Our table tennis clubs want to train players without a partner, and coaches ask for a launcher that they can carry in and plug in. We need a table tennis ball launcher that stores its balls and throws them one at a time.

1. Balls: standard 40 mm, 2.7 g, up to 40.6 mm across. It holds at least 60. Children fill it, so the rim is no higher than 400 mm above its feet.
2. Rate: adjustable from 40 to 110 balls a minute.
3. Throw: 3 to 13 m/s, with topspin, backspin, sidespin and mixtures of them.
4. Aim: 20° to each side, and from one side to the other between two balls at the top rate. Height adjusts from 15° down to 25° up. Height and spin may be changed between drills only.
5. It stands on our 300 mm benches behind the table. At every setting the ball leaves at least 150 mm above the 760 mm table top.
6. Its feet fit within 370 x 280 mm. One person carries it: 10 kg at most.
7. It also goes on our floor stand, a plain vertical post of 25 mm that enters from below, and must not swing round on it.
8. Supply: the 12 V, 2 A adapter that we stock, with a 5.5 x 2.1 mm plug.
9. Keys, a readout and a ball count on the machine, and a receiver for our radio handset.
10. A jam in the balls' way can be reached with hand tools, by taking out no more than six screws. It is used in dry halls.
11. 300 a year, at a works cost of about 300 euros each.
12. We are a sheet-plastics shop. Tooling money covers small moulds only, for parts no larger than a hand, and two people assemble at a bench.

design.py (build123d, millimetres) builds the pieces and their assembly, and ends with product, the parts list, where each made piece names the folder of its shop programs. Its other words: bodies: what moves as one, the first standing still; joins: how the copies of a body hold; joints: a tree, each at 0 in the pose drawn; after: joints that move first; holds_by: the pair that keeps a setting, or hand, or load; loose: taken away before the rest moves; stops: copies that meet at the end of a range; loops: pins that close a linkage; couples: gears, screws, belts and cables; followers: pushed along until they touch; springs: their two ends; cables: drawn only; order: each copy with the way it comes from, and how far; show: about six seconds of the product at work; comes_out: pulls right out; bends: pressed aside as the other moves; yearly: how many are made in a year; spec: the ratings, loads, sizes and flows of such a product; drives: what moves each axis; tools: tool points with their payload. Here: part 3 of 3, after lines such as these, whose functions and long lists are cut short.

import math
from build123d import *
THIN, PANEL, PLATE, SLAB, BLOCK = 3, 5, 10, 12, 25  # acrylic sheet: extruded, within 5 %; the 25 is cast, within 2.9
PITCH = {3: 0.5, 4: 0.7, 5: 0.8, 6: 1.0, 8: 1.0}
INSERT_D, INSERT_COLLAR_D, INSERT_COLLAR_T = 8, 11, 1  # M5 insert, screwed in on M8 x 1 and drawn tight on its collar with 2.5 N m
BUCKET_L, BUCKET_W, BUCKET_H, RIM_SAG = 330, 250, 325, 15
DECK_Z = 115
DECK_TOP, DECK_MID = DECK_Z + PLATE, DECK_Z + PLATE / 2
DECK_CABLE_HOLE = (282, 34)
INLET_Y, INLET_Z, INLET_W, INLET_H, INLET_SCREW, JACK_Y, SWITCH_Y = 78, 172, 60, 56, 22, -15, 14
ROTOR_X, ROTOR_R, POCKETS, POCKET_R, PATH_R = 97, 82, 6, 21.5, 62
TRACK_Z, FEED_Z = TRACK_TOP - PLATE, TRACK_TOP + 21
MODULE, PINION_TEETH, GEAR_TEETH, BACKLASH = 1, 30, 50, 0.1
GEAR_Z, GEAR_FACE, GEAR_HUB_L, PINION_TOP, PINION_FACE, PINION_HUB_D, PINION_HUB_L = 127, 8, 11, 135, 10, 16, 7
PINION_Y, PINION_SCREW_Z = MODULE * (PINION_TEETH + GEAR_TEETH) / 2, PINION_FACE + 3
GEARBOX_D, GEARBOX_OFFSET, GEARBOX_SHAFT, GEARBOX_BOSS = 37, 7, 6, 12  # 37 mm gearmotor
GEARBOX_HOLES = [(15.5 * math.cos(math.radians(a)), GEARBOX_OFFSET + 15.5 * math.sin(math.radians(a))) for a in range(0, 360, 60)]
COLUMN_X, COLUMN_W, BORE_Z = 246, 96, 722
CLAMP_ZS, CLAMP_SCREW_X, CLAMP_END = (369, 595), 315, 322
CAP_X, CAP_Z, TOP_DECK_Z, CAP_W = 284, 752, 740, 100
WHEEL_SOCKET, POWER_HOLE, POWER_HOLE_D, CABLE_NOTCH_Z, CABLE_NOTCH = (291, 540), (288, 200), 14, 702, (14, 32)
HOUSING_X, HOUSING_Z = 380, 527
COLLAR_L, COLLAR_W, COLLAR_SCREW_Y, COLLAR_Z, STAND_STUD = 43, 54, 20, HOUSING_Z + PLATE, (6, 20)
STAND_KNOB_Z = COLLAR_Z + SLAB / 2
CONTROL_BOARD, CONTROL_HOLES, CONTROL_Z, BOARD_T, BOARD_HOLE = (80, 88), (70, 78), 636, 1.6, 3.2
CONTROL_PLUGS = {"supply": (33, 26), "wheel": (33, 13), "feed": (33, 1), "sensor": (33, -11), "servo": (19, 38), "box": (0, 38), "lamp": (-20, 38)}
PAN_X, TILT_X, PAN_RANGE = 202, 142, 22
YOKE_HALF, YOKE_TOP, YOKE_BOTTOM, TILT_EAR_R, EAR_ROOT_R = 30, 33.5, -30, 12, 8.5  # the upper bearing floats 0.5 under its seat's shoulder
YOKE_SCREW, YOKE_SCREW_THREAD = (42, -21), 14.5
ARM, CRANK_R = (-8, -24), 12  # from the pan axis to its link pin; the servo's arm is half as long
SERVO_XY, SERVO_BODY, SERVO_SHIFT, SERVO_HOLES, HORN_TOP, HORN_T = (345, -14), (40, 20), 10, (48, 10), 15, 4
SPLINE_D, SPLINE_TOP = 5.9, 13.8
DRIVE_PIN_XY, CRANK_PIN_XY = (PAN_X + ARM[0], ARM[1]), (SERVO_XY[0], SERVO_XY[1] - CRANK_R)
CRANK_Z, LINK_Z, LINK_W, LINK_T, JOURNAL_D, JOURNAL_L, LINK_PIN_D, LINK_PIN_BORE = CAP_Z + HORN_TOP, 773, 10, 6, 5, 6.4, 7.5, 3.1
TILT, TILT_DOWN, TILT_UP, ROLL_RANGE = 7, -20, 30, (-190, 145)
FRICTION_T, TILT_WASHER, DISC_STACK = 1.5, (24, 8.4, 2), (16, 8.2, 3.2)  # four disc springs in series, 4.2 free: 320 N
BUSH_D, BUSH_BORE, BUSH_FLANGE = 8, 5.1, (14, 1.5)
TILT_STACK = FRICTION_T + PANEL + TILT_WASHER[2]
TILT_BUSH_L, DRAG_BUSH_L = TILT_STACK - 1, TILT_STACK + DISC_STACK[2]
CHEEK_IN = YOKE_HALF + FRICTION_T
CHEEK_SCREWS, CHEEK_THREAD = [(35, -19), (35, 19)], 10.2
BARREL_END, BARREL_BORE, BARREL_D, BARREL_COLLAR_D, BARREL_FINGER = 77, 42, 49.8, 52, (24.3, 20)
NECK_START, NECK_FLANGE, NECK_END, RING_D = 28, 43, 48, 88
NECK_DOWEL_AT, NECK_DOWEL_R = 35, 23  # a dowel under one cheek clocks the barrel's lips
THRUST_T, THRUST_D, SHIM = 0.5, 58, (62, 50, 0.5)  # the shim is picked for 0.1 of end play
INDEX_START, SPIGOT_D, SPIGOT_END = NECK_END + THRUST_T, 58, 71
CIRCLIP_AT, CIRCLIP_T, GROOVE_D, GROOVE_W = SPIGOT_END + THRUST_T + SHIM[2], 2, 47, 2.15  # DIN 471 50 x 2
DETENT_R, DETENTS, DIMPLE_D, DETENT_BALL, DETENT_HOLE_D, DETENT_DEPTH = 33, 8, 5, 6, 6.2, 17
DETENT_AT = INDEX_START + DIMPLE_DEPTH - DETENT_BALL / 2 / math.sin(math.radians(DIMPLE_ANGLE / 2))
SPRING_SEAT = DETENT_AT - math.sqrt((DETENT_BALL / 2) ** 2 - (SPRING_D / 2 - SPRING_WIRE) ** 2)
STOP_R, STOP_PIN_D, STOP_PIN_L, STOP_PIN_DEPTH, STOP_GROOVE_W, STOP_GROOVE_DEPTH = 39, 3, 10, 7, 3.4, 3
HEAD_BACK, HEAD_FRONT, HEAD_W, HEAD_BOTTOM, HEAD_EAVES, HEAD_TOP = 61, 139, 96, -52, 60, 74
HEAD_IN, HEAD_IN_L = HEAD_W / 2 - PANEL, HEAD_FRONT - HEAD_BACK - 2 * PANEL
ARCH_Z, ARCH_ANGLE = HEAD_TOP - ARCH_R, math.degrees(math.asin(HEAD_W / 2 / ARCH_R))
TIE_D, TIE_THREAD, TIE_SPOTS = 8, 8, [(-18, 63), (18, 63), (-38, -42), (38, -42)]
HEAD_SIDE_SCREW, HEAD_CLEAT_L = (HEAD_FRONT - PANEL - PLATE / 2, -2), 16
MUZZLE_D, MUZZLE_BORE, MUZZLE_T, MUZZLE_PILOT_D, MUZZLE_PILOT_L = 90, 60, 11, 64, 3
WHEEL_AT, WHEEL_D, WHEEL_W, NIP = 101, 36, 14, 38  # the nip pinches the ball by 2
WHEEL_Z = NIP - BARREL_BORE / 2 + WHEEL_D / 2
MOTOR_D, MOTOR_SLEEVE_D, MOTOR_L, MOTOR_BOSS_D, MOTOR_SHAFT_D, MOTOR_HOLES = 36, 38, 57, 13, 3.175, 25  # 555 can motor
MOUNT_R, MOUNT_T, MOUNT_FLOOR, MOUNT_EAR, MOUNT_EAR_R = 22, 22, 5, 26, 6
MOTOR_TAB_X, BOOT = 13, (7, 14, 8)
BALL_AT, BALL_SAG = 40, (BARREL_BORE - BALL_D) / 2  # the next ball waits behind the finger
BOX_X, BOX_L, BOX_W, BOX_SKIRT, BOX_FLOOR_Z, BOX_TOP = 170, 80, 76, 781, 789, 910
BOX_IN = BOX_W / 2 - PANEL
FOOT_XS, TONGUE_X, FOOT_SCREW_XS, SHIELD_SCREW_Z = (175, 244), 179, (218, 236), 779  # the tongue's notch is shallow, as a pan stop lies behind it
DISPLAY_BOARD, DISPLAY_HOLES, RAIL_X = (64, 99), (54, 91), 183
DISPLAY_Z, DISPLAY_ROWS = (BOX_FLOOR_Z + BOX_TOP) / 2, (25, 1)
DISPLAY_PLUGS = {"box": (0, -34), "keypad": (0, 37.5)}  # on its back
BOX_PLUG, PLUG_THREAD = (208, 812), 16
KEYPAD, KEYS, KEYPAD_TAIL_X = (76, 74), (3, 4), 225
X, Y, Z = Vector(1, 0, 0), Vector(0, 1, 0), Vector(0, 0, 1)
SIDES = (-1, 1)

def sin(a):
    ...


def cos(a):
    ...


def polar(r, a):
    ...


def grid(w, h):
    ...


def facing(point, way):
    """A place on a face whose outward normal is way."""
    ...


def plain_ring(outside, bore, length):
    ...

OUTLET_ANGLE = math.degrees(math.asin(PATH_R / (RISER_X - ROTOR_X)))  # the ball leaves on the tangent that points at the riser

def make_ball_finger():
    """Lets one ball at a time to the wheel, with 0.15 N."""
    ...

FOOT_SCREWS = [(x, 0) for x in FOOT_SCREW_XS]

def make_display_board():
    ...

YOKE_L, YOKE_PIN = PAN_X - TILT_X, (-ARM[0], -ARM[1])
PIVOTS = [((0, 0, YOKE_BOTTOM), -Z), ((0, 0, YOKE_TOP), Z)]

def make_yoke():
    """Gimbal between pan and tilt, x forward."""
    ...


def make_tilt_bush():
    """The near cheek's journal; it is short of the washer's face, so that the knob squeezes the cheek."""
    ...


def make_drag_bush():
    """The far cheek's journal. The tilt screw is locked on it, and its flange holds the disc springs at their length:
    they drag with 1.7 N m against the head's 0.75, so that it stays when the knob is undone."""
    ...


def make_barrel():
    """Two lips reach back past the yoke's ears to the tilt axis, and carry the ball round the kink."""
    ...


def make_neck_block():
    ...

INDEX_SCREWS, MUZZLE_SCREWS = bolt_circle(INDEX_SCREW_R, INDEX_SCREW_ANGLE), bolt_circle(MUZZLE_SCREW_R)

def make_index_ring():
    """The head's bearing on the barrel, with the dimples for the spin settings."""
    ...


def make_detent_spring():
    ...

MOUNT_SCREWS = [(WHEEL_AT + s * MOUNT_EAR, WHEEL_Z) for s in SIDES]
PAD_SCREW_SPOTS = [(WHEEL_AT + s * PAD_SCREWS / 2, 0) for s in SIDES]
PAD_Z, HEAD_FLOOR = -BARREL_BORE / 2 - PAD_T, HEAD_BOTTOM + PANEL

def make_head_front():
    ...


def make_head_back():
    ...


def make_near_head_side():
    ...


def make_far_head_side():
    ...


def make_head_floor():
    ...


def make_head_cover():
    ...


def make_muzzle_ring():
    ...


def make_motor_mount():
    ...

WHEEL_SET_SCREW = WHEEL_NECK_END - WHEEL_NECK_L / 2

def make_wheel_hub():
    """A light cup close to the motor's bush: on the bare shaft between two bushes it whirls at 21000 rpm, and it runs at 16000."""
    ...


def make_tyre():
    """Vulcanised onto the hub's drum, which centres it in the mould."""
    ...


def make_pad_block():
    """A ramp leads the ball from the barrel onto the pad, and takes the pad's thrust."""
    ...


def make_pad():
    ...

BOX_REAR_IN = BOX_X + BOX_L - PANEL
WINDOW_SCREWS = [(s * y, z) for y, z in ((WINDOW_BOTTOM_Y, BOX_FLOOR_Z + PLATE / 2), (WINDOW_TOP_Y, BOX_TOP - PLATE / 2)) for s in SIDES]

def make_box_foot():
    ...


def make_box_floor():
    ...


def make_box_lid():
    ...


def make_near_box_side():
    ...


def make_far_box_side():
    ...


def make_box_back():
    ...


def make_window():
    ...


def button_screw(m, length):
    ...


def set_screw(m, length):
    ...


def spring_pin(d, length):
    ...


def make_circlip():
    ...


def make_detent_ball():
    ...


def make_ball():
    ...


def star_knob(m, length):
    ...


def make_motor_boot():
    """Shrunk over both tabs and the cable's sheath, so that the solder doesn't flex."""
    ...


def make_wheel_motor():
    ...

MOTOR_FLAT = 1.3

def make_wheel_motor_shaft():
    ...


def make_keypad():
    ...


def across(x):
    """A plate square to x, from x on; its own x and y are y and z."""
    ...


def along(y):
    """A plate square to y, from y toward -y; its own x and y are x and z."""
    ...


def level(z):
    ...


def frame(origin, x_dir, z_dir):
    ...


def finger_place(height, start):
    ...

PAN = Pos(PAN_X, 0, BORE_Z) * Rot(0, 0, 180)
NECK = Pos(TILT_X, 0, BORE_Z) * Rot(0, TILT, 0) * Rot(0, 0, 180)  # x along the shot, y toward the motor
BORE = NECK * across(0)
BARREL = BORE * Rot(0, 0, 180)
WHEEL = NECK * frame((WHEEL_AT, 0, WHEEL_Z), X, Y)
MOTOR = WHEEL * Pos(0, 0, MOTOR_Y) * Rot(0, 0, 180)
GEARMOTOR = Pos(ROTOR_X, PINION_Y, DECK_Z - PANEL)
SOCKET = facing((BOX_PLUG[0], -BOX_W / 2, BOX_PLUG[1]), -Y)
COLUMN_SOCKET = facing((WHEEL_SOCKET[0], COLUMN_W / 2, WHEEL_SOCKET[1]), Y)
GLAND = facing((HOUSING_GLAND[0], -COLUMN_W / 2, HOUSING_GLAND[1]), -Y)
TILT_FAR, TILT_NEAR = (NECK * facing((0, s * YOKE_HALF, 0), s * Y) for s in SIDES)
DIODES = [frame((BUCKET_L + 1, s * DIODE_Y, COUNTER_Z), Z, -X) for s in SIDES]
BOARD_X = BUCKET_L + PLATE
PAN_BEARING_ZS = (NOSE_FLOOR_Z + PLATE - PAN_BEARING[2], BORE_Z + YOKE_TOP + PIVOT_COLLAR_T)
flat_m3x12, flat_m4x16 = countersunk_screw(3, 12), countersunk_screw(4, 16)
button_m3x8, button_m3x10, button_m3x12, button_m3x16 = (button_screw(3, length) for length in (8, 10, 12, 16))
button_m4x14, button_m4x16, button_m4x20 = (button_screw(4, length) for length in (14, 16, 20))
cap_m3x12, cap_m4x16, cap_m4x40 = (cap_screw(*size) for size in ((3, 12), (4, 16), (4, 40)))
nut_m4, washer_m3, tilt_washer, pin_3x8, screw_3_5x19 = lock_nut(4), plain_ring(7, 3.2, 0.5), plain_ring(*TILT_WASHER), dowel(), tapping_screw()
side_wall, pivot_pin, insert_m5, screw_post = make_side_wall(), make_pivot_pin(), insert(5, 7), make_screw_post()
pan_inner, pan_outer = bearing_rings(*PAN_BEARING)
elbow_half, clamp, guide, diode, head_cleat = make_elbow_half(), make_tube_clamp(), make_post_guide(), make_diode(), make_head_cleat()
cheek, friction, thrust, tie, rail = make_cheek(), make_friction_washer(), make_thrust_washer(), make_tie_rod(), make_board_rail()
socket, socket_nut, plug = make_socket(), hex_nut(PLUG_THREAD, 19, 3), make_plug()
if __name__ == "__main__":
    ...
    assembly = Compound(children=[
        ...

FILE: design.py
        *[Pos(*xy, LINK_Z + JOURNAL_L) * washer_m3 for xy in (CRANK_PIN_XY, DRIVE_PIN_XY)],  # Link washer
        Pos(*CRANK_PIN_XY, LINK_Z + JOURNAL_L + 0.5) * button_m3x16,  # Crank pin screw-1
        Pos(*DRIVE_PIN_XY, LINK_Z + JOURNAL_L + 0.5) * button_m3x8,  # Drive pin screw-1
        PAN * make_yoke(),  # Yoke-1
        *[PAN * facing((YOKE_L, s * YOKE_HALF, 0), s * Y) * insert_m5 for s in SIDES],  # Tilt insert
        PAN * Pos(*YOKE_SCREW, YOKE_TOP) * plain_ring(9, 4.3, 0.8),  # Yoke washer-1
        PAN * Pos(*YOKE_SCREW, YOKE_TOP + 0.8) * button_m4x14,  # Yoke screw-1
        *[PAN * facing(at, way) * pivot_pin for at, way in PIVOTS],  # Pivot pin
        *[Pos(PAN_X, 0, z) * pan_outer for z in PAN_BEARING_ZS],  # Pan bearing
        *[Pos(PAN_X, 0, z) * pan_inner for z in PAN_BEARING_ZS],  # Pan bearing inner

        *[place * friction for place in (TILT_FAR, TILT_NEAR)],  # Friction washer
        *[NECK * along(s * (CHEEK_IN + PANEL / 2) + PANEL / 2) * cheek for s in SIDES],  # Cheek
        *[NECK * facing((x, s * (CHEEK_IN + PANEL), z), s * Y) * button_m4x14 for s in SIDES for x, z in CHEEK_SCREWS],  # Cheek screw
        *[place * level(FRICTION_T + PANEL) * tilt_washer for place in (TILT_FAR, TILT_NEAR)],  # Tilt washer
        TILT_FAR * level(TILT_STACK) * plain_ring(*DISC_STACK),  # Disc springs-1
        TILT_FAR * make_drag_bush(),  # Drag bush-1
        TILT_FAR * level(DRAG_BUSH_L + BUSH_FLANGE[1]) * button_screw(5, 20),  # Tilt screw-1
        TILT_NEAR * make_tilt_bush(),  # Tilt bush-1
        TILT_NEAR * level(TILT_STACK) * star_knob(5, 15),  # Tilt knob-1
        BARREL * make_barrel(),  # Barrel-1
        BARREL * finger_place(*BARREL_FINGER) * make_ball_finger(),  # Ball finger-1
        BORE * make_neck_block(),  # Neck block-1
        BORE * facing((NECK_DOWEL_R, 0, NECK_DOWEL_AT), X) * pin_3x8,  # Neck dowel-1
        BORE * Pos(0, DETENT_R, NECK_END - DETENT_DEPTH) * make_detent_spring(),  # Detent spring-1
        BORE * Pos(0, DETENT_R, DETENT_AT) * make_detent_ball(),  # Detent ball-1
        BORE * Pos(0, -STOP_R, NECK_END - STOP_PIN_DEPTH) * spring_pin(STOP_PIN_D, STOP_PIN_L),  # Stop pin-1
        *[BORE * level(at) * thrust for at in (NECK_END, SPIGOT_END)],  # Thrust washer
        BORE * level(SPIGOT_END + THRUST_T) * plain_ring(*SHIM),  # Shim-1
        BORE * level(CIRCLIP_AT) * make_circlip(),  # Circlip-1

        BORE * make_index_ring(),  # Index ring-1
        NECK * across(HEAD_BACK) * make_head_back(),  # Head back-1
        *[BORE * Pos(x, y, HEAD_BACK + PANEL) * washer_m3 for x, y in INDEX_SCREWS],  # Index washer
        *[BORE * Pos(x, y, HEAD_BACK + PANEL + 0.5) * button_m3x12 for x, y in INDEX_SCREWS],  # Index screw
        *[BORE * Pos(x, y, HEAD_BACK + PANEL) * tie for x, y in TIE_SPOTS],  # Tie rod
        *[BORE * facing((x, y, HEAD_BACK), -Z) * button_m3x12 for x, y in TIE_SPOTS],  # Head back screw
        NECK * along(HEAD_W / 2) * make_near_head_side(),  # Near head side-1
        NECK * along(-HEAD_IN) * make_far_head_side(),  # Far head side-1
        NECK * level(HEAD_BOTTOM) * make_head_floor(),  # Head floor-1
        BORE * Pos(0, ARCH_Z, HEAD_BACK) * make_head_cover(),  # Head cover-1
        NECK * across(HEAD_FRONT - PANEL) * make_head_front(),  # Head front-1
        *[BORE * Pos(x, y, HEAD_FRONT) * flat_m3x12 for x, y in TIE_SPOTS],  # Head front screw

        *[NECK * along(y) * Pos(HEAD_SIDE_SCREW) * head_cleat for y in (PLATE - HEAD_IN, HEAD_IN)],  # Head cleat
        *[NECK * facing((HEAD_SIDE_SCREW[0], s * HEAD_W / 2, HEAD_SIDE_SCREW[1]), s * Y) * button_m3x12 for s in SIDES],  # Head side screw
        BORE * level(HEAD_FRONT) * make_muzzle_ring(),  # Muzzle ring-1
        *[BORE * facing((x, y, HEAD_FRONT - PANEL), -Z) * washer_m3 for x, y in MUZZLE_SCREWS],  # Muzzle washer
        *[BORE * facing((x, y, HEAD_FRONT - PANEL - 0.5), -Z) * button_m3x12 for x, y in MUZZLE_SCREWS],  # Muzzle screw
        WHEEL * level(HEAD_IN - MOUNT_T) * make_motor_mount(),  # Motor mount-1
        *[NECK * facing((x, HEAD_W / 2, z), Y) * washer_m3 for x, z in MOUNT_SCREWS],  # Mount washer
        *[NECK * facing((x, HEAD_W / 2 + 0.5, z), Y) * cap_m3x12 for x, z in MOUNT_SCREWS],  # Mount screw
        MOTOR * make_wheel_motor(),  # Wheel motor-1
        MOTOR * make_motor_boot(),  # Motor boot-1
        MOTOR * make_wheel_motor_shaft(),  # Wheel motor shaft-1
        *[MOTOR * facing((s * MOTOR_HOLES / 2, 0, -MOUNT_FLOOR), -Z) * button_m3x8 for s in SIDES],  # Motor screw
        WHEEL * make_wheel_hub(),  # Wheel hub-1
        WHEEL * facing((MOTOR_FLAT + 4, 0, WHEEL_SET_SCREW), X) * set_screw(3, 4),  # Wheel screw-1
        WHEEL * make_tyre(),  # Tyre-1
        NECK * along(BLOCK / 2) * Pos(WHEEL_AT, 0) * make_pad_block(),  # Pad block-1
        NECK * Pos(WHEEL_AT, 0, PAD_Z) * make_pad(),  # Pad-1
        *[NECK * facing((x, y, HEAD_BOTTOM), -Z) * button_m3x12 for x, y in PAD_SCREW_SPOTS],  # Pad screw
        NECK * Pos(BALL_AT, 0, -BALL_SAG) * make_ball(),  # Ball-1

        along(BLOCK / 2) * make_box_foot(),  # Box foot-1
        level(BOX_FLOOR_Z) * make_box_floor(),  # Box floor-1
        *[Pos(x, y, BOX_FLOOR_Z + PLATE) * cap_m4x40 for x, y in FOOT_SCREWS],  # Foot screw
        facing((FOOT_XS[0], 0, SHIELD_SCREW_Z), -X) * button_m3x8,  # Shield screw-1
        along(-BOX_IN) * make_near_box_side(),  # Near box side-1
        along(BOX_W / 2) * make_far_box_side(),  # Far box side-1
        across(BOX_REAR_IN) * make_box_back(),  # Box back-1
        level(BOX_TOP - PLATE) * make_box_lid(),  # Box lid-1
        Pos(BOX_X + BOX_L / 2, 0, BOX_TOP) * make_keypad(),  # Keypad-1
        *[across(RAIL_X) * Pos(0, DISPLAY_Z + s * DISPLAY_HOLES[1] / 2) * rail for s in SIDES],  # Board rail
        frame((RAIL_X, 0, DISPLAY_Z), -Y, -X) * make_display_board(),  # Display board-1
        *[facing((RAIL_X - BOARD_T, y, DISPLAY_Z + z), -X) * button_m3x8 for y, z in grid(*DISPLAY_HOLES)],  # Display screw
        SOCKET * socket,  # Socket-1
        *[place * level(-PANEL - 3) * socket_nut for place in (SOCKET, COLUMN_SOCKET)],  # Socket nut
        SOCKET * plug,  # Plug-1
        across(BOX_X - THIN) * make_window(),  # Window-1
        *[facing((BOX_X - THIN, y, z), -X) * button_m3x10 for y, z in WINDOW_SCREWS],  # Window screw
    ])


# ---------------------------------------------------------------- product


def made(material, finish, *names):
    return {name: {"folder": name.lower().replace(" ", "_"), "material": material, "finish": finish} for name in names}


def bought(what, *names, **more):
    return {name: {"bought": what, **more} for name in names}


def thread(d, pitch, start, end, male=False):
    return {"male": male, "d": d, "pitch": pitch, "from": list(start), "to": list(end)}


def one(*names):
    return [name if name[-1].isdigit() or name[0] == "@" else name + "-1" for name in names]


def copies(name, last, first=1):
    return [f"{name}-{k}" for k in range(first, last + 1)]


def joined(how, piece, *others):
    return [[*one(piece, other), how] for other in others]


def put(way, *names, travel=400):
    return {"put": one(*names), "from": list(way), "travel": travel}


def lead(moves, *names):
    return {"put": one(*names), "path": [list(move) for move in moves]}


def group(name, first, *steps):
    return {"group": name, "steps": [{"put": one(first)}, *steps]}


def neck(x, y, z):
    return list((NECK * Pos(x, y, z)).position)


def run(body, *stations):
    return [[body, list(point), list(way)] for point, way in stations]


def cable(d, colour, *runs):
    return {"d": d, "finish": f"{colour} rubber", "through": [station for part in runs for station in part]}


def twin(*stations):
    """A red and a black core side by side; a station with two points parts them onto their terminals."""
    def core(k):
        return [(at[k] if isinstance(at, list) else Vector(at) + (X + Y) * SIDES[k] * CORE_D / 2, way) for at, way in stations]

    return [cable(CORE_D, colour, run("frame", *core(k))) for k, colour in enumerate(("red", "black"))]


def control_plug(name):
    y, z = CONTROL_PLUGS[name]
    return Vector(BOARD_X + BOARD_T + PLUG_H, y, CONTROL_Z + z)


def display_plug(name):
    y, z = DISPLAY_PLUGS[name]
    return Vector(RAIL_X + PLUG_H, -y, DISPLAY_Z + z)


def up_the_column(name, rank, start):
    """Behind the riser between the clamps' prongs, through the back plate's notch, and round into a plug of the control board"""
    end, z, back = control_plug(name), CABLE_NOTCH_Z - 10 + 5 * rank, BOARD_X + 18 + 4 * rank
    x, y = 312 - 5 * rank, 21 - 5 * rank
    return [((LANE_X, y, start), Z), ((LANE_X, y, CLAMP_ZS[1] + 15), Z), ((x, LANE_Y, z - TURN), Z), ((x + TURN, LANE_Y, z), X), ((back - TURN, LANE_Y, z), X),
            ((back, LANE_Y, z - TURN), -Z), ((back, end.Y, end.Z + TURN), -Z), (end, -X)]


CORE_D, PLUG_H, LANE_X, LANE_Y, TURN = 1.6, 7, 320, 36, 8
SHOT, HEAD_UP = Vector(-cos(TILT), 0, sin(TILT)), Vector(sin(TILT), 0, cos(TILT))
BLACK, RED, GREY = "#0c0c0e plastic", "#e0201c plastic", "light grey plastic"
FEED_MOTOR = "DC gear motor 37 mm, 12 V 4 W, 168:1, 35 rpm, 0.6 N m"
WHEEL_MOTOR = "DC motor RS-555, 5 poles, with fan and a 24 mm shaft, 12 V, 17500 rpm and 0.6 A idle, run at 11 W"
PAN_SERVO = "standard servo 40 x 20 with metal gears, 5 V, 1 N m, 0.17 s for 60 degrees"
ROUND_SOCKET = {"finish": "black plastic", "material": "PA6", "grams": 8,
                "threads": [thread(PLUG_THREAD, 1, (0, 0, 0), (0, 0, -9), True), thread(PLUG_THREAD, 1, (0, 0, 2), (0, 0, 8), True)]}
ROUND_PLUG = {"finish": "black plastic", "material": "PA6", "grams": 10, "threads": [thread(PLUG_THREAD, 1, (0, 0, 2), (0, 0, 8.5))]}

pieces = {
    **made("acrylic", BLACK, "Deck", "Front wall", "Side wall", "Rear wall", "Post rest", "Screw post", "Inlet plate", "Well plate", "Slope cleat", "Slope rib",
           "Side slope", "Rear slope", "Motor plate", "Track plate", "Feed ring", "Rotor", "Tube clamp",
           "Near column side", "Far column side", "Column front", "Column back",
           "Nose floor", "Bulkhead", "Neck cap", "Top deck", "Link guard", "Near housing side", "Far housing side", "Post guide", "Post cap",
           "Housing cover", "Cheek", "Head back", "Near head side", "Far head side", "Head floor", "Head cover", "Head front", "Head cleat",
           "Pad block", "Box foot", "Box floor", "Near box side", "Far box side", "Box back", "Box lid", "Board rail"),
    **made("acrylic", RED, "Red plate"),
    **made("acrylic", "#d08a28 plastic", "Window"),
    **made("acetal (POM)", RED, "Index ring", "Muzzle ring"),
    **made("acetal (POM)", BLACK, "Yoke", "Link", "Tie rod", "Motor mount"),
    **made("acetal (POM)", "white plastic", "Rotor gear"),
    **made("PVC", GREY, "Riser", "Riser cover", "Elbow half", "Stub tube"),
    **made("PVC", BLACK, "Barrel", "Neck block"),
    **made("PETG", BLACK, "Nozzle"),
    **made("PTFE", "white plastic", "Thrust washer"),
    **made("rubber NBR", "black rubber", "Friction washer"),
    **made("rubber NR", "black rubber", "Tyre", "Pad"),
    **made("aluminium 6063-T6", "aluminium", "Corner bracket"),
    **made("aluminium 6061-T6", "aluminium", "Pillar", "Wheel hub", "Post collar"),
    **made("aluminium 6061-T6", "black anodised", "Rotor hub"),
    **made("brass C360", "brass", "Pinion", "Crank pin", "Tilt bush", "Drag bush"),
    **made("stainless steel 303", "stainless steel", "Rotor shaft", "Pivot pin", "Drive pin"),
    **made("stainless steel 304", "stainless steel", "Stirrer"),
    **made("spring steel", "steel", "Detent spring"),
    **made("stainless spring steel 301", "stainless steel", "Ball finger", "Riser finger"),
    **made("FR4", "green plastic", "Control board", "Display board"),
    # Screws that go into metal have a nylon locking patch: liquid locker would craze the acrylic.
    **bought("ISO10642 M4x16", "Front screw", finish="stainless steel"),
    **bought("ISO10642 M3x12", "Head front screw", finish="blackened steel"),
    **bought("ISO7380 M3x8", "Gearbox screw", "Control board screw", "Horn screw", "Drive pin screw", "Motor screw", "Display screw", "Shield screw"),
    **bought("ISO7380 M3x10", "Servo screw", "Window screw", finish="stainless steel"),
    **bought("ISO7380 M3x12", "Cover screw", "Pad screw", "Head back screw", "Head side screw", "Index screw", "Muzzle screw", finish="blackened steel"),
    **bought("ISO7380 M3x16", "Inlet screw", "Crank pin screw"),
    **bought("ISO7380 M4x14", "Side bracket screw", "Cheek screw", finish="blackened steel"),
    **bought("ISO7380 M4x14", "Rear bracket screw", "Motor plate screw", "Yoke screw", finish="stainless steel"),
    **bought("ISO7380 M4x16", "Side screw", "Column screw", finish="blackened steel"),
    **bought("ISO7380 M4x16", "Rear screw", finish="stainless steel"),
    **bought("ISO7380 M4x20", "Pillar screw", "Track screw", "Red plate screw", "Collar screw"),
    **bought("ISO7380 M5x20", "Tilt screw", finish="blackened steel"),
    **bought("TAPPING 3.5x19", "Nozzle screw"),
    **bought("ISO2338 3x8", "Nose dowel", "Neck dowel"),
    **bought("ISO4762 M3x12", "Mount screw", finish="stainless steel"),
    **bought("ISO4762 M4x16", "Rotor screw", finish="stainless steel"),
    **bought("ISO4762 M4x40", "Foot screw"),
    **bought("ISO4762 M6x10", "Stirrer screw", finish="stainless steel"),
    **bought("ISO4026 M3x5", "Pinion screw"),
    **bought("ISO4026 M3x4", "Wheel screw"),
    **bought("ISO4026 M4x6", "Hub screw"),
    **bought("ISO10511 M4", "Rear nut", "Side nut", finish="stainless steel"),
    **bought("ISO4035 M8x1", "Jack nut"),
    **bought("ISO7089 M3", "Link washer", "Index washer", "Muzzle washer", "Mount washer"),
    **bought("ISO7089 M4", "Yoke washer"),
    **bought("large washer ISO 7093, 8.4 x 24 x 2", "Tilt washer", finish="blackened steel", material="mild steel S235", grams=6.2),
    **bought("stack of four disc springs DIN 2093 B 16, 16 x 8.2 x 0.6", "Disc springs", finish="blackened steel", material="spring steel", grams=2.8),
    **bought("spring pin ISO 8752 3 x 20", "Cross pin", finish="blackened steel", material="spring steel", grams=0.7),
    **bought("spring pin ISO 8752 3 x 10", "Stop pin", finish="blackened steel", material="spring steel", grams=0.35),
    **bought("screw-in thread insert with collar, M5 in M8 x 1, 7 long", "Tilt insert", finish="brass", material="brass C360", grams=2,
             threads=[thread(INSERT_D, PITCH[8], (0, 0, -INSERT_COLLAR_T), (0, 0, -7), True), thread(5, PITCH[5], (0, 0, 0), (0, 0, -7))]),
    **bought("BEARING 608", "Rotor bearing", "Rotor bearing inner"),
    **bought("BEARING 625", "Pan bearing", "Pan bearing inner"),
    **bought("table tennis ball, 40 mm", "Ball", finish="white plastic", material="ABS", grams=2.7, prop=True),
    **bought("BALL 6", "Detent ball"),
    **bought("GLAND M12", "Gland", finish="black plastic"),
    **bought("SWITCH rocker", "Main switch", finish="red plastic"),
    **bought("JACK 5.5x2.1", "Supply jack"),
    **bought("LED 5", "Counter lamp"),  # infrared
    **bought("infrared phototransistor, 5 mm, 5 V", "Counter sensor", finish="black plastic", material="PC", grams=0.3),
    **bought("circlip DIN 471 50 x 2", "Circlip", finish="blackened steel", material="spring steel", grams=10, flexible=True),
    **bought("shim washer DIN 988 50 x 62 x 0.5", "Shim", finish="stainless steel", material="stainless steel 304", grams=4),
    **bought("heat-shrink boot for two motor tabs", "Motor boot", finish="black plastic", material="HDPE", grams=0.7),
    **bought("gland lock nut M12 x 1.5", "Gland nut", finish="black plastic", material="PA6", grams=0.5, threads=[thread(12, 1.5, (0, 0, 0), (0, 0, 3))]),
    **bought("star knob 34 with stud M5 x 15", "Tilt knob", finish="black plastic", material="PA6", grams=16,
             threads=[thread(5, 0.8, (0, 0, 0), (0, 0, -15), True)]),
    **bought("star knob 34 with stud M6 x 20", "Stand knob", finish="black plastic", material="PA6", grams=18,
             threads=[thread(STAND_STUD[0], PITCH[STAND_STUD[0]], (0, 0, 0), (0, 0, -STAND_STUD[1]), True)]),
    **bought("round panel socket M16, 6 poles, keyed, 5 A", "Socket", **ROUND_SOCKET),
    **bought("round panel socket M16, 2 poles, keyed, 5 A", "Wheel socket", **ROUND_SOCKET),
    **bought("socket nut M16 x 1", "Socket nut", finish="zinc steel", material="brass C360", grams=3, threads=[thread(PLUG_THREAD, 1, (0, 0, 0), (0, 0, 3))]),
    **bought("round cable plug M16, 6 poles, keyed, 5 A", "Plug", **ROUND_PLUG),
    **bought("round cable plug M16, 2 poles, keyed, 5 A", "Wheel plug", **ROUND_PLUG),
    **bought("membrane keypad, 3 x 4 keys, self-adhesive", "Keypad", finish="#4a4660 plastic", material="PET", grams=7),
    **bought(FEED_MOTOR, "Feed motor", finish="zinc steel", material="mild steel S235", grams=185,
             threads=[thread(3, 0.5, (x, y, 0), (x, y, -6)) for x, y in GEARBOX_HOLES]),
    **bought(FEED_MOTOR, "Feed motor shaft", finish="stainless steel", material="steel C45", grams=7),
    **bought(WHEEL_MOTOR, "Wheel motor", finish="zinc steel", material="mild steel S235", grams=214,
             threads=[thread(3, 0.5, (s * MOTOR_HOLES / 2, 0, 0), (s * MOTOR_HOLES / 2, 0, 5)) for s in SIDES]),
    **bought(WHEEL_MOTOR, "Wheel motor shaft", finish="stainless steel", material="steel C45", grams=5),
    **bought(PAN_SERVO, "Pan servo", finish="black plastic", material="PA6", grams=52),
    **bought(PAN_SERVO, "Servo shaft", finish="brass", material="brass C360", grams=2, threads=[thread(3, 0.5, (0, 0, SPLINE_TOP), (0, 0, SPLINE_TOP - 8))]),
    **bought("servo arm for a 25-tooth spline, M3 at 12", "Servo horn", finish="aluminium", material="aluminium 6061-T6", grams=2,
             threads=[thread(3, 0.5, (CRANK_R, 0, HORN_TOP), (CRANK_R, 0, HORN_TOP - HORN_T))]),
}
pieces["Ball finger"]["flexible"] = pieces["Riser finger"]["flexible"] = True

bodies = {
    "frame": one("Deck"),
    "rotor": one("Rotor shaft", "Rotor gear", "Rotor hub", "Rotor", "Stirrer", "Stirrer screw", "Cross pin", "Hub screw",
                 *copies("Rotor screw", 2), *copies("Rotor bearing inner", 2)),
    "pinion": one("Feed motor shaft", "Pinion", "Pinion screw"),
    "crank": one("Servo shaft", "Servo horn", "Horn screw", "Crank pin", "Crank pin screw", "Link washer-1"),
    "link": one("Link"),
    "yoke": one("Yoke", "Drive pin", "Drive pin screw", "Link washer-2", "Tilt screw", "Tilt bush", "Drag bush", "Disc springs", *copies("Tilt insert", 2),
                "Yoke screw", "Yoke washer", *copies("Pivot pin", 2), *copies("Pan bearing inner", 2), *copies("Tilt washer", 2)),
    "knob": one("Tilt knob"),
    "stand knob": one("Stand knob"),
    "neck": one("Barrel", "Ball finger", "Neck block", "Neck dowel", "Stop pin", "Shim", "Circlip", "Detent spring", *copies("Cheek", 2), *copies("Cheek screw", 4),
                *copies("Friction washer", 2), *copies("Thrust washer", 2)),
    "detent": one("Detent ball"),
    "head": one("Index ring", "Head back", "Near head side", "Far head side", "Head floor", "Head cover", "Head front", "Muzzle ring", "Motor mount", "Wheel motor",
                "Motor boot", "Pad block", "Pad", *copies("Tie rod", 4), *copies("Head back screw", 4), *copies("Head front screw", 4),
                *copies("Index screw", 3), *copies("Index washer", 3), *copies("Muzzle screw", 3), *copies("Muzzle washer", 3),
                *copies("Head cleat", 2), *copies("Head side screw", 2),
                *copies("Mount screw", 2), *copies("Mount washer", 2), *copies("Motor screw", 2), *copies("Pad screw", 2)),
    "ball": one("Ball"),
    "wheel": one("Wheel motor shaft", "Wheel hub", "Wheel screw", "Tyre"),
}

# Acrylic to acrylic and PVC to PVC are solvent-cemented; unlike plastics and the fingers take epoxy, rubber
# cyanoacrylate, and the diodes a dab of silicone. The cut acrylic is first annealed at 80 C, which its steps leave out
joins = [
    *[join for wall in copies("Side wall", 2) for join in joined("glue", wall, "Front wall", "Rear wall", "Well plate")],
    *joined("glue", "Rear wall", "Post rest", *copies("Screw post", 2)),
    *joined("glue", "Column back", *copies("Screw post", 6, 3)),
    *joined("glue", "Track plate", "Feed ring"),
    *joined("glue", "Well plate", *copies("Slope cleat", 4), *copies("Slope rib", 2)),
    *joined("glue", "Side slope-1", "Slope cleat-1", "Slope cleat-2"),
    *joined("glue", "Side slope-2", "Slope cleat-3", "Slope cleat-4"),
    *joined("glue", "Rear slope", *copies("Slope rib", 2)),
    *[join for side in ("Near column side", "Far column side")
      for join in joined("glue", side, "Well plate", "Rear wall", "Column back", "Nose floor", "Bulkhead", "Neck cap", "Top deck")],
    *joined("glue", "Riser cover", "Riser finger", *copies("Tube clamp", 2)),
    *joined("glue", "Column front", *copies("Tube clamp", 2)),
    *joined("glue", "Elbow half-1", "Elbow half-2", "Nozzle"),
    *joined("glue", "Elbow half-2", "Nozzle"),
    *joined("glue", "Elbow half-3", "Elbow half-4", "Riser", "Stub tube", "Bulkhead"),
    *joined("glue", "Elbow half-4", "Riser", "Stub tube", "Bulkhead"),
    *joined("glue", "Bulkhead", "Nose floor"),
    *joined("glue", "Column back", "Counter lamp", "Counter sensor"),
    *joined("glue", "Near housing side", "Near column side", "Top deck", *copies("Post guide", 2)),
    *joined("glue", "Far housing side", "Far column side", "Top deck", *copies("Post guide", 2)),
    *joined("glue", "Post cap", "Post guide-2"),
    *joined("glue", "Link guard", "Top deck"),
    *[join for side in ("Near box side", "Far box side") for join in joined("glue", side, "Box floor", "Box back", "Box lid", *copies("Board rail", 2))],
    *joined("glue", "Keypad", "Box lid"),
    *joined("glue", "Barrel", "Neck block", "Ball finger"),
    *joined("glue", "Head back", "Near head side", "Far head side", "Head floor", "Head cover"),
    *joined("glue", "Head floor", "Near head side", "Far head side"),
    *joined("glue", "Head front", *copies("Head cleat", 2)),
    *joined("glue", "Pad", "Pad block"),
    *joined("overmould", "Tyre", "Wheel hub"),
    *[[f"Cheek-{k}", f"Friction washer-{k}", "glue"] for k in (1, 2)],
    *joined("crimp", "Motor boot", "Wheel motor"),  # shrunk on with hot air
    *joined("press", "Yoke", "Drive pin", *copies("Pivot pin", 2)),
    *joined("press", "Rotor shaft", "Cross pin"),
    # The inner rings are a light push fit (j5) against a shoulder, drawn at size
    *joined("press", "Rotor shaft", *copies("Rotor bearing inner", 2)),
    *[[f"Pivot pin-{k}", f"Pan bearing inner-{k}", "press"] for k in (1, 2)],
    *joined("press", "Neck block", "Stop pin"),
    *joined("snap", "Circlip", "Barrel"),
    *joined("snap", "Main switch", "Inlet plate"),
]

order = [
    {"put": one("Deck")},
    put(Z, "Rotor bearing-1", "Rotor bearing inner-1"),
    group("shaft", "Rotor shaft", put(-Z, "Rotor gear"), put(-Y, "Cross pin")), put(Z, "@shaft"),
    put(Z, *copies("Pillar", 4)), put(-Z, *copies("Pillar screw", 4)),
    group("track", "Track plate", put(-Z, "Rotor bearing-2", "Rotor bearing inner-2")), put(Z, "@track"), put(Z, *copies("Track screw", 4)),
    group("feed drive", "Motor plate", put(-Z, "Feed motor", "Feed motor shaft"), put(Z, *copies("Gearbox screw", 6)), put(Z, "Pinion"), put(Y, "Pinion screw")),
    put(-Z, "@feed drive"), put(-Z, *copies("Motor plate screw", 4)),
    put(Z, "Rotor hub"), put(-Y, "Hub screw"), put(Z, "Rotor"), put(Z, *copies("Rotor screw", 2)),
    put(X, "Nozzle"), put(-Z, *copies("Nozzle screw", 2)), put(Z, "Feed ring"),
    group("lower bend", "Elbow half-1", put((*polar(1, OUTLET_ANGLE + 90), 0), "Elbow half-2")), put((*polar(1, OUTLET_ANGLE), 0), "@lower bend"),
    put(-X, "Stirrer"), put(Z, "Stirrer screw"),

    group("far side", "Far column side", put(Y, "Wheel socket"), put(-Y, "Socket nut-2")),
    group("nose", "Nose floor", put(Z, *copies("Nose dowel", 2)), put(Z, "Bulkhead")),
    group("column", "Elbow half-3", put(-Y, "Elbow half-4"), put(-X, "Stub tube"), put(-Z, "Riser"), put(-X, "@nose"), put(Y, "@far side"),
          put(X, "Column back"), put(-Y, "Near column side")),
    put(Z, "@column"),

    lead([(0, 0, 40), (-400, 0, 0)], "Well plate"),
    *[lead([(0, 0, 20), (0, s * 200, 0)], rib) for s, rib in zip(SIDES, copies("Slope rib", 2))], put(Z, *copies("Slope cleat", 4), travel=600),
    put(Z, *copies("Side slope", 2), travel=600),
    lead([(0, 0, 30), (-400, 0, 0)], "Rear slope"),
    group("inlet", "Inlet plate", put(X, "Main switch", "Supply jack"), put(-X, "Jack nut")),
    group("rear wall", "Rear wall", put(-X, *copies("Corner bracket", 4)), put(X, *copies("Rear bracket screw", 4)), put(-X, *copies("Rear nut", 4)),
          put(X, "Post rest"), put(-X, *copies("Screw post", 2)), put(X, "@inlet"), put(X, *copies("Inlet screw", 2))),
    put(X, "@rear wall"), put(X, *copies("Rear screw", 2)),
    put(-X, "Front wall"), put(-X, *copies("Front screw", 4)),
    put(-Y, "Side wall-1"), put(-Y, *copies("Side screw", 3), *copies("Side bracket screw", 2)),
    put(Y, "Side wall-2"), put(Y, *copies("Side screw", 6, 4), *copies("Side bracket screw", 4, 3)),
    *[lead([(0, -s * 12, 0), (-15, 0, 0), (0, 0, rise)], f"Side nut-{k + s + 1}") for s in SIDES for k, rise in ((1, -100), (2, 600))],

    group("housing side", "Near housing side", put(-Y, "Gland"), put(Y, "Gland nut")),
    # The board is the jig for its four posts
    group("board", "Control board", put(-X, *copies("Screw post", 6, 3)), put(X, *copies("Control board screw", 4))),
    put(X, "Counter lamp", "Counter sensor"), put(X, "@board"),
    group("post guide", "Post guide-1", put(Z, "Post collar"), put(-Z, *copies("Collar screw", 2))),
    put(Y, "Far housing side"), put(X, "@post guide"), put(X, "Post guide-2"), put(X, "Post cap"), put(-Y, "@housing side"),
    put(Z, "Top deck"), put(Z, "Neck cap"), put(Z, "Link guard"),
    put(Z, "Pan servo", "Servo shaft"), put(Z, *copies("Servo screw", 4)), put(Z, "Servo horn"), put(Z, "Horn screw"),
    put(X, "Housing cover"), put(X, *copies("Cover screw", 4)), put(X, "Stand knob"),
    # The leads are laid in the open column, before its front goes in
    group("column front", "Riser cover", put(-X, "Riser finger"), put(-X, *copies("Tube clamp", 2)), put(-X, "Column front")),
    lead([(-125, 0, 0), (0, 0, 60), (-300, 0, 0)], "@column front"), put(-Y, *copies("Column screw", 2)), put(Y, *copies("Column screw", 4, 3)),

    group("head back", "Index ring", put(SHOT, "Head back"), put(SHOT, *copies("Index washer", 3)), put(SHOT, *copies("Index screw", 3)),
          put(SHOT, *copies("Tie rod", 4)), put(-SHOT, *copies("Head back screw", 4))),
    group("wheel", "Wheel hub", put(Y, "Tyre")),
    group("wheel drive", "Motor mount", put(-Y, "Wheel motor", "Wheel motor shaft"), put(Y, *copies("Motor screw", 2)),
          put(Y, "@wheel"), put(SHOT, "Wheel screw"), put(-Y, "Near head side"), put(-Y, *copies("Mount washer", 2)), put(-Y, *copies("Mount screw", 2)),
          put(-Y, "Motor boot")),
    group("head floor", "Head floor", put(HEAD_UP, "Pad block"), put(-HEAD_UP, *copies("Pad screw", 2)), put(HEAD_UP, "Pad")),
    group("muzzle", "Head front", put(SHOT, "Muzzle ring"), put(-SHOT, *copies("Muzzle washer", 3)), put(-SHOT, *copies("Muzzle screw", 3)),
          put(-SHOT, *copies("Head cleat", 2))),
    group("far cheek", "Cheek-1", put(-Y, "Friction washer-1")), group("near cheek", "Cheek-2", put(Y, "Friction washer-2")),
    group("head", "Barrel", put(Y, "Ball finger"), put(SHOT, "Neck block"), put(-Y, "Neck dowel"),
          put(SHOT, "Detent spring", "Stop pin", "Thrust washer-1"), put(SHOT, "Detent ball"),
          put(SHOT, "@head back"), put(SHOT, "Thrust washer-2"), put(SHOT, "Shim"), put(SHOT, "Circlip"),
          put(-Y, "@wheel drive"), put(SHOT, "@head floor"), put(Y, "Far head side"), put(HEAD_UP, "Head cover"),
          put(SHOT, "@muzzle"), put(SHOT, *copies("Head front screw", 4)), put(Y, "Head side screw-1"), put(-Y, "Head side screw-2"),
          put(Y, "@far cheek"), put(Y, *copies("Cheek screw", 2)), put(-Y, "@near cheek"), put(-Y, *copies("Cheek screw", 4, 3))),
    group("yoke", "Yoke", put(-Z, "Pivot pin-1"), put(Z, "Pivot pin-2", "Drive pin"), put(Y, "Tilt insert-1"), put(-Y, "Tilt insert-2"),
          put(-Z, "Pan bearing-1", "Pan bearing inner-1"), put(Z, "Pan bearing-2", "Pan bearing inner-2"),
          put(Z, "Yoke washer"), put(Z, "Yoke screw"),
          put(SHOT, "@head"), put(Y, "Tilt washer-1"), put(Y, "Disc springs"), put(Y, "Drag bush"), put(Y, "Tilt screw"),
          put(-Y, "Tilt bush"), put(-Y, "Tilt washer-2"), put(-Y, "Tilt knob")),
    put(Z, "@yoke"), put(Z, *copies("Nose dowel", 4, 3)),
    put(Z, "Red plate"), put(Z, *copies("Red plate screw", 2)),
    put(Z, "Crank pin"), put(Z, "Link"), put(Z, *copies("Link washer", 2)), put(Z, "Crank pin screw", "Drive pin screw"),

    put(Z, "Box foot"), put(Z, "Box floor"), put(Z, *copies("Foot screw", 2)), put(-X, "Shield screw", travel=20),
    group("box side", "Near box side", put(-Y, "Socket-1"), put(Y, "Socket nut-1")),
    group("box", "Box back", put(Y, "Far box side"), put(-X, *copies("Board rail", 2)), put(-Y, "@box side"),
          put(-X, "Display board"), put(-X, *copies("Display screw", 4)), put(Z, "Box lid"), put(Z, "Keypad")),
    put(Z, "@box"), put(Z, "Window"), put(-X, *copies("Window screw", 4), travel=20),
    put(-Y, "Plug"), put(Y, "Wheel plug"), put(SHOT, "Ball"),
]

# 12 V 2 A from a plug-in adapter: jack, main switch (which cuts all drives), then the control board's fuse and a MOSFET in series
# that blocks a reversed plug. In the hardest drill, with all peaks at once, it gives 1.07 + 0.3 + 0.58 = 1.95 A.
# No two sockets of the control board are alike: supply VH 2, wheel Micro-Fit 2, feed XH 2, sensor XH 3, lamp XH 4, top box XH 6, servo header 3.
#   Wheel motor, 0.8 A in the hardest drill and 1.15 A just after a throw: DRV8871 bridge, which chops at a peak of 1.5 A, stalled too;
#     the controller runs it up over 5 s before the feed starts. The hanging cable with its plug, then two cores from the socket in the column's far side.
#   Feed motor, 0.3 A: DRV8871 bridge, limited to 0.43 A, or 20 N on a ball; two cores under the deck and up the column.
#     When the counter stops seeing balls pass, the controller runs it back by 20 degrees to clear the jam.
# 5 V 2 A from the control board's converter, of which 1.27 A are used: controller and radio receiver on that board, 50 mA, and
#   pan servo, 1 A at peak: pulse output; its own flat lead.
#   Counter lamp, 20 mA, and counter sensor, pulled up at an analogue input: two cores each.
#   Display board, 0.2 A: clock, data, load and the keypad's ladder; six cores through the housing's gland to the top box's plug.
JACK_END, SWITCH_END = Vector(BUCKET_L + THIN - 13, INLET_Y + JACK_Y, INLET_Z), Vector(BUCKET_L + THIN - 17, INLET_Y + SWITCH_Y, INLET_Z)
FEED_TABS = [(GEARMOTOR * Pos(s * 11, GEARBOX_OFFSET, -63)).position for s in SIDES]
LAMP_LEGS, SENSOR_LEGS = ([(diode * Pos(s * 1.27, 0, -4)).position for s in SIDES] for diode in DIODES)
SERVO_LEAD = Vector(SERVO_XY[0], SERVO_XY[1] + SERVO_SHIFT + SERVO_BODY[0] / 2 + 1.8, CAP_Z - 24)
cables = [
    cable(CORE_D, "red", run("frame", (JACK_END - 2 * Z, -X), (JACK_END + (-14, 12, -3), Y), (SWITCH_END - 3.5 * Z, X))),
    *twin(([SWITCH_END + 3.5 * Z, JACK_END + 2 * Z], -X), ((POWER_HOLE[0] + 2, 52, POWER_HOLE[1]), -Y), ((POWER_HOLE[0] + 2, LANE_Y + TURN, POWER_HOLE[1]), -Y),
          ((POWER_HOLE[0] + 2, LANE_Y, POWER_HOLE[1] + TURN), Z), ((299, LANE_Y, 280), Z), *up_the_column("supply", 0, 345)),
    *twin(((COLUMN_SOCKET * level(-13)).position, -Y), ((300, 30, 543), (1, -0.2, 0.4)), *up_the_column("wheel", 1, 575)),
    *twin((FEED_TABS, -Z), ((135, 44, 33), X), ((230, 36, 55), (1, 0, 0.4)), ((*DECK_CABLE_HOLE, DECK_Z - 10), Z), ((*DECK_CABLE_HOLE, DECK_TOP + 5), Z),
          ((308, 28, 200), Z), ((LANE_X, 20, 280), Z), *up_the_column("feed", 2, 345)),
    *twin((SENSOR_LEGS, X), ((345, 16, 584), (1, 1, 0)), ((357, 33, 598), Z),
          (control_plug("sensor") + (TURN, 0, -TURN), Z), (control_plug("sensor"), -X)),
    *twin((LAMP_LEGS, X), ((350, -10, 584), X), ((362, -20, 600), Z),
          (control_plug("lamp") + (TURN + 4, 0, -TURN), Z), (control_plug("lamp"), -X)),
    *[cable(1.2, colour, run("frame", (SERVO_LEAD + 1.3 * k * X, Y), (SERVO_LEAD + (2 + 1.3 * k, 8, -10), -Z),
                             (control_plug("servo") + (9, 2.5 * k, 10), -Z), (control_plug("servo") + 2.5 * k * Y, -X)))
      for k, colour in ((-1, "brown"), (0, "red"), (1, "orange"))],
    cable(4, "grey", run("frame", ((SOCKET * level(-13)).position, Y), (display_plug("box"), -X))),
    cable(0.5, "grey", run("frame", ((KEYPAD_TAIL_X, 0, BOX_TOP), -Z), ((KEYPAD_TAIL_X, 0, BOX_TOP - PLATE), -Z), (display_plug("keypad"), -X))),
    cable(5, "black", run("frame", ((SOCKET * level(34)).position, -Y), ((216, -94, 780), (0.3, 0, -1)), ((250, -96, 716), (1, 0, -0.7)),
                          ((330, -96, 695), X), ((GLAND * level(22)).position, Y), ((GLAND * level(-8)).position, Y),
                          (control_plug("box") + (18, -14, 12), (0, 1, -0.8)), (control_plug("box"), -X))),
    cable(5, "black", run("head", ((MOTOR * Pos(MOTOR_TAB_X, -BOOT[1] / 2, MOTOR_L + BOOT[2] / 2)).position, (0.6, -0.1, -1))),
          run("frame", ((153, -15, 565), (0.7, 0.6, -1)), ((212, 30, 526), (1, 0.8, -0.2)),
              ((264, 59, 516), (1, 0.2, 0)), ((328, 90, 522), (0, 1, 0.4)), ((310, 113, 537), (-1, 0, 0.3)),
              ((COLUMN_SOCKET * level(34)).position, -Y))),
]

product = {
    "name": "TT-Master table tennis ball launcher",
    "yearly": 300,
    "pieces": pieces,
    "bodies": bodies,
    "joins": joins,
    "joints": [
        {"name": "feed", "type": "hinge", "on": "frame", "moves": "rotor", "at": [ROTOR_X, 0, FEED_Z], "axis": [0, 0, 1]},
        {"name": "feed pinion", "type": "hinge", "on": "frame", "moves": "pinion", "at": [ROTOR_X, PINION_Y, PINION_TOP], "axis": [0, 0, 1]},
        {"name": "pan", "type": "hinge", "on": "frame", "moves": "yoke", "at": [PAN_X, 0, BORE_Z], "axis": [0, 0, 1], "range": [-PAN_RANGE, PAN_RANGE]},
        {"name": "crank", "type": "hinge", "on": "frame", "moves": "crank", "at": [*SERVO_XY, CRANK_Z], "axis": [0, 0, 1]},
        {"name": "link", "type": "hinge", "on": "yoke", "moves": "link", "at": [*DRIVE_PIN_XY, LINK_Z], "axis": [0, 0, 1]},
        {"name": "knob", "type": "screw", "on": "yoke", "moves": "knob", "at": [TILT_X, 0, BORE_Z], "axis": [0, -1, 0],
         "pitch": PITCH[5], "range": [0, 11 * 360], "comes_out": True},
        {"name": "stand knob", "type": "screw", "on": "frame", "moves": "stand knob", "at": [HOUSING_X, 0, STAND_KNOB_Z], "axis": [1, 0, 0],
         "pitch": PITCH[STAND_STUD[0]], "range": [0, 10 * 360], "comes_out": True},
        {"name": "tilt", "type": "hinge", "on": "yoke", "moves": "neck", "at": [TILT_X, 0, BORE_Z], "axis": [0, 1, 0], "range": [TILT_DOWN - TILT, TILT_UP - TILT],
         "holds_by": ["Friction washer-2", "Yoke-1"], "after": {"knob": 90}},
        {"name": "roll", "type": "hinge", "on": "neck", "moves": "head", "at": neck(HEAD_BACK, 0, 0), "axis": list(SHOT), "range": list(ROLL_RANGE),
         "holds_by": ["Detent ball-1", "Index ring-1"]},
        {"name": "detent", "type": "slide", "on": "neck", "moves": "detent", "at": neck(DETENT_AT, 0, DETENT_R), "axis": list(SHOT), "range": [-1.1, 0]},
        {"name": "wheel", "type": "hinge", "on": "head", "moves": "wheel", "at": neck(WHEEL_AT, 0, WHEEL_Z), "axis": [0, 1, 0]},
        {"name": "shot", "type": "slide", "on": "neck", "moves": "ball", "at": neck(BALL_AT, 0, -BALL_SAG), "axis": list(SHOT), "range": [0, 400], "loose": True},
    ],
    "bends": [["Ball finger-1", "Ball-1"]],
    "stops": [
        *[{"joint": "tilt", "at": end - TILT, "between": ["Barrel-1", "Yoke-1"]} for end in (TILT_DOWN, TILT_UP)],
        *[{"joint": "roll", "at": end, "between": ["Index ring-1", "Stop pin-1"]} for end in ROLL_RANGE],
    ],
    "loops": [{"between": ["link", "crank"], "at": [*CRANK_PIN_XY, LINK_Z], "axis": [0, 0, 1]}],
    "couples": [{"follows": "feed pinion", "drive": "feed", "ratio": -GEAR_TEETH / PINION_TEETH, "between": ["Pinion-1", "Rotor gear-1"]}],
    "followers": [{"joint": "detent", "between": ["Detent ball-1", "Index ring-1"], "toward": 1}],
    "springs": [{"copy": "Detent spring-1", "from": ["neck", neck(NECK_END - DETENT_DEPTH, 0, DETENT_R)], "to": ["detent", neck(SPRING_SEAT, 0, DETENT_R)]}],
    "drives": [
        {"joint": "feed", "by": ["Feed motor-1", "Feed motor shaft-1"], "rated": 0.95, "peak": 1.2, "speed": 126},  # 21 rpm, 126 balls a minute
        # 2:1 through the link; it stops the head from full speed in 5 degrees
        {"joint": "pan", "by": ["Pan servo-1", "Servo shaft-1"], "rated": 1, "peak": 2, "speed": 160},
        # 30 m/s at the rim, 15 m/s for the ball; 6.4 mN m an ampere over the idle current, where two balls a second take 1.2 mN m
        {"joint": "wheel", "by": ["Wheel motor-1", "Wheel motor shaft-1"], "rated": 0.0019, "peak": 0.0021, "speed": 96000},
    ],
    "tools": [{"on": "Muzzle ring-1", "at": neck(HEAD_FRONT + MUZZLE_T, 0, 0), "payload_kg": 0.0027}],
    "cables": cables,
    "order": order,
    "show": [
        {"move": {"knob": 90}, "seconds": 0.4},
        {"move": {"tilt": -15, "roll": -90}, "seconds": 1},
        {"move": {"tilt": 15, "roll": 45}, "seconds": 1},
        {"move": {"tilt": 5, "roll": 0}, "seconds": 0.5},
        {"move": {"knob": 0, "wheel": 720, "feed": 30, "pan": PAN_RANGE}, "seconds": 0.7},
        {"move": {"wheel": 2520, "feed": 150, "pan": -PAN_RANGE}, "seconds": 1.2},
        {"move": {"wheel": 3600, "feed": 210, "pan": 0, "shot": 45}, "seconds": 0.7},
        {"move": {"wheel": 4680, "feed": 270, "shot": 400}, "seconds": 0.6, "steady": True},
    ],
    "spec": {"grams": 8000, "volts": 12, "watts": 24},
}
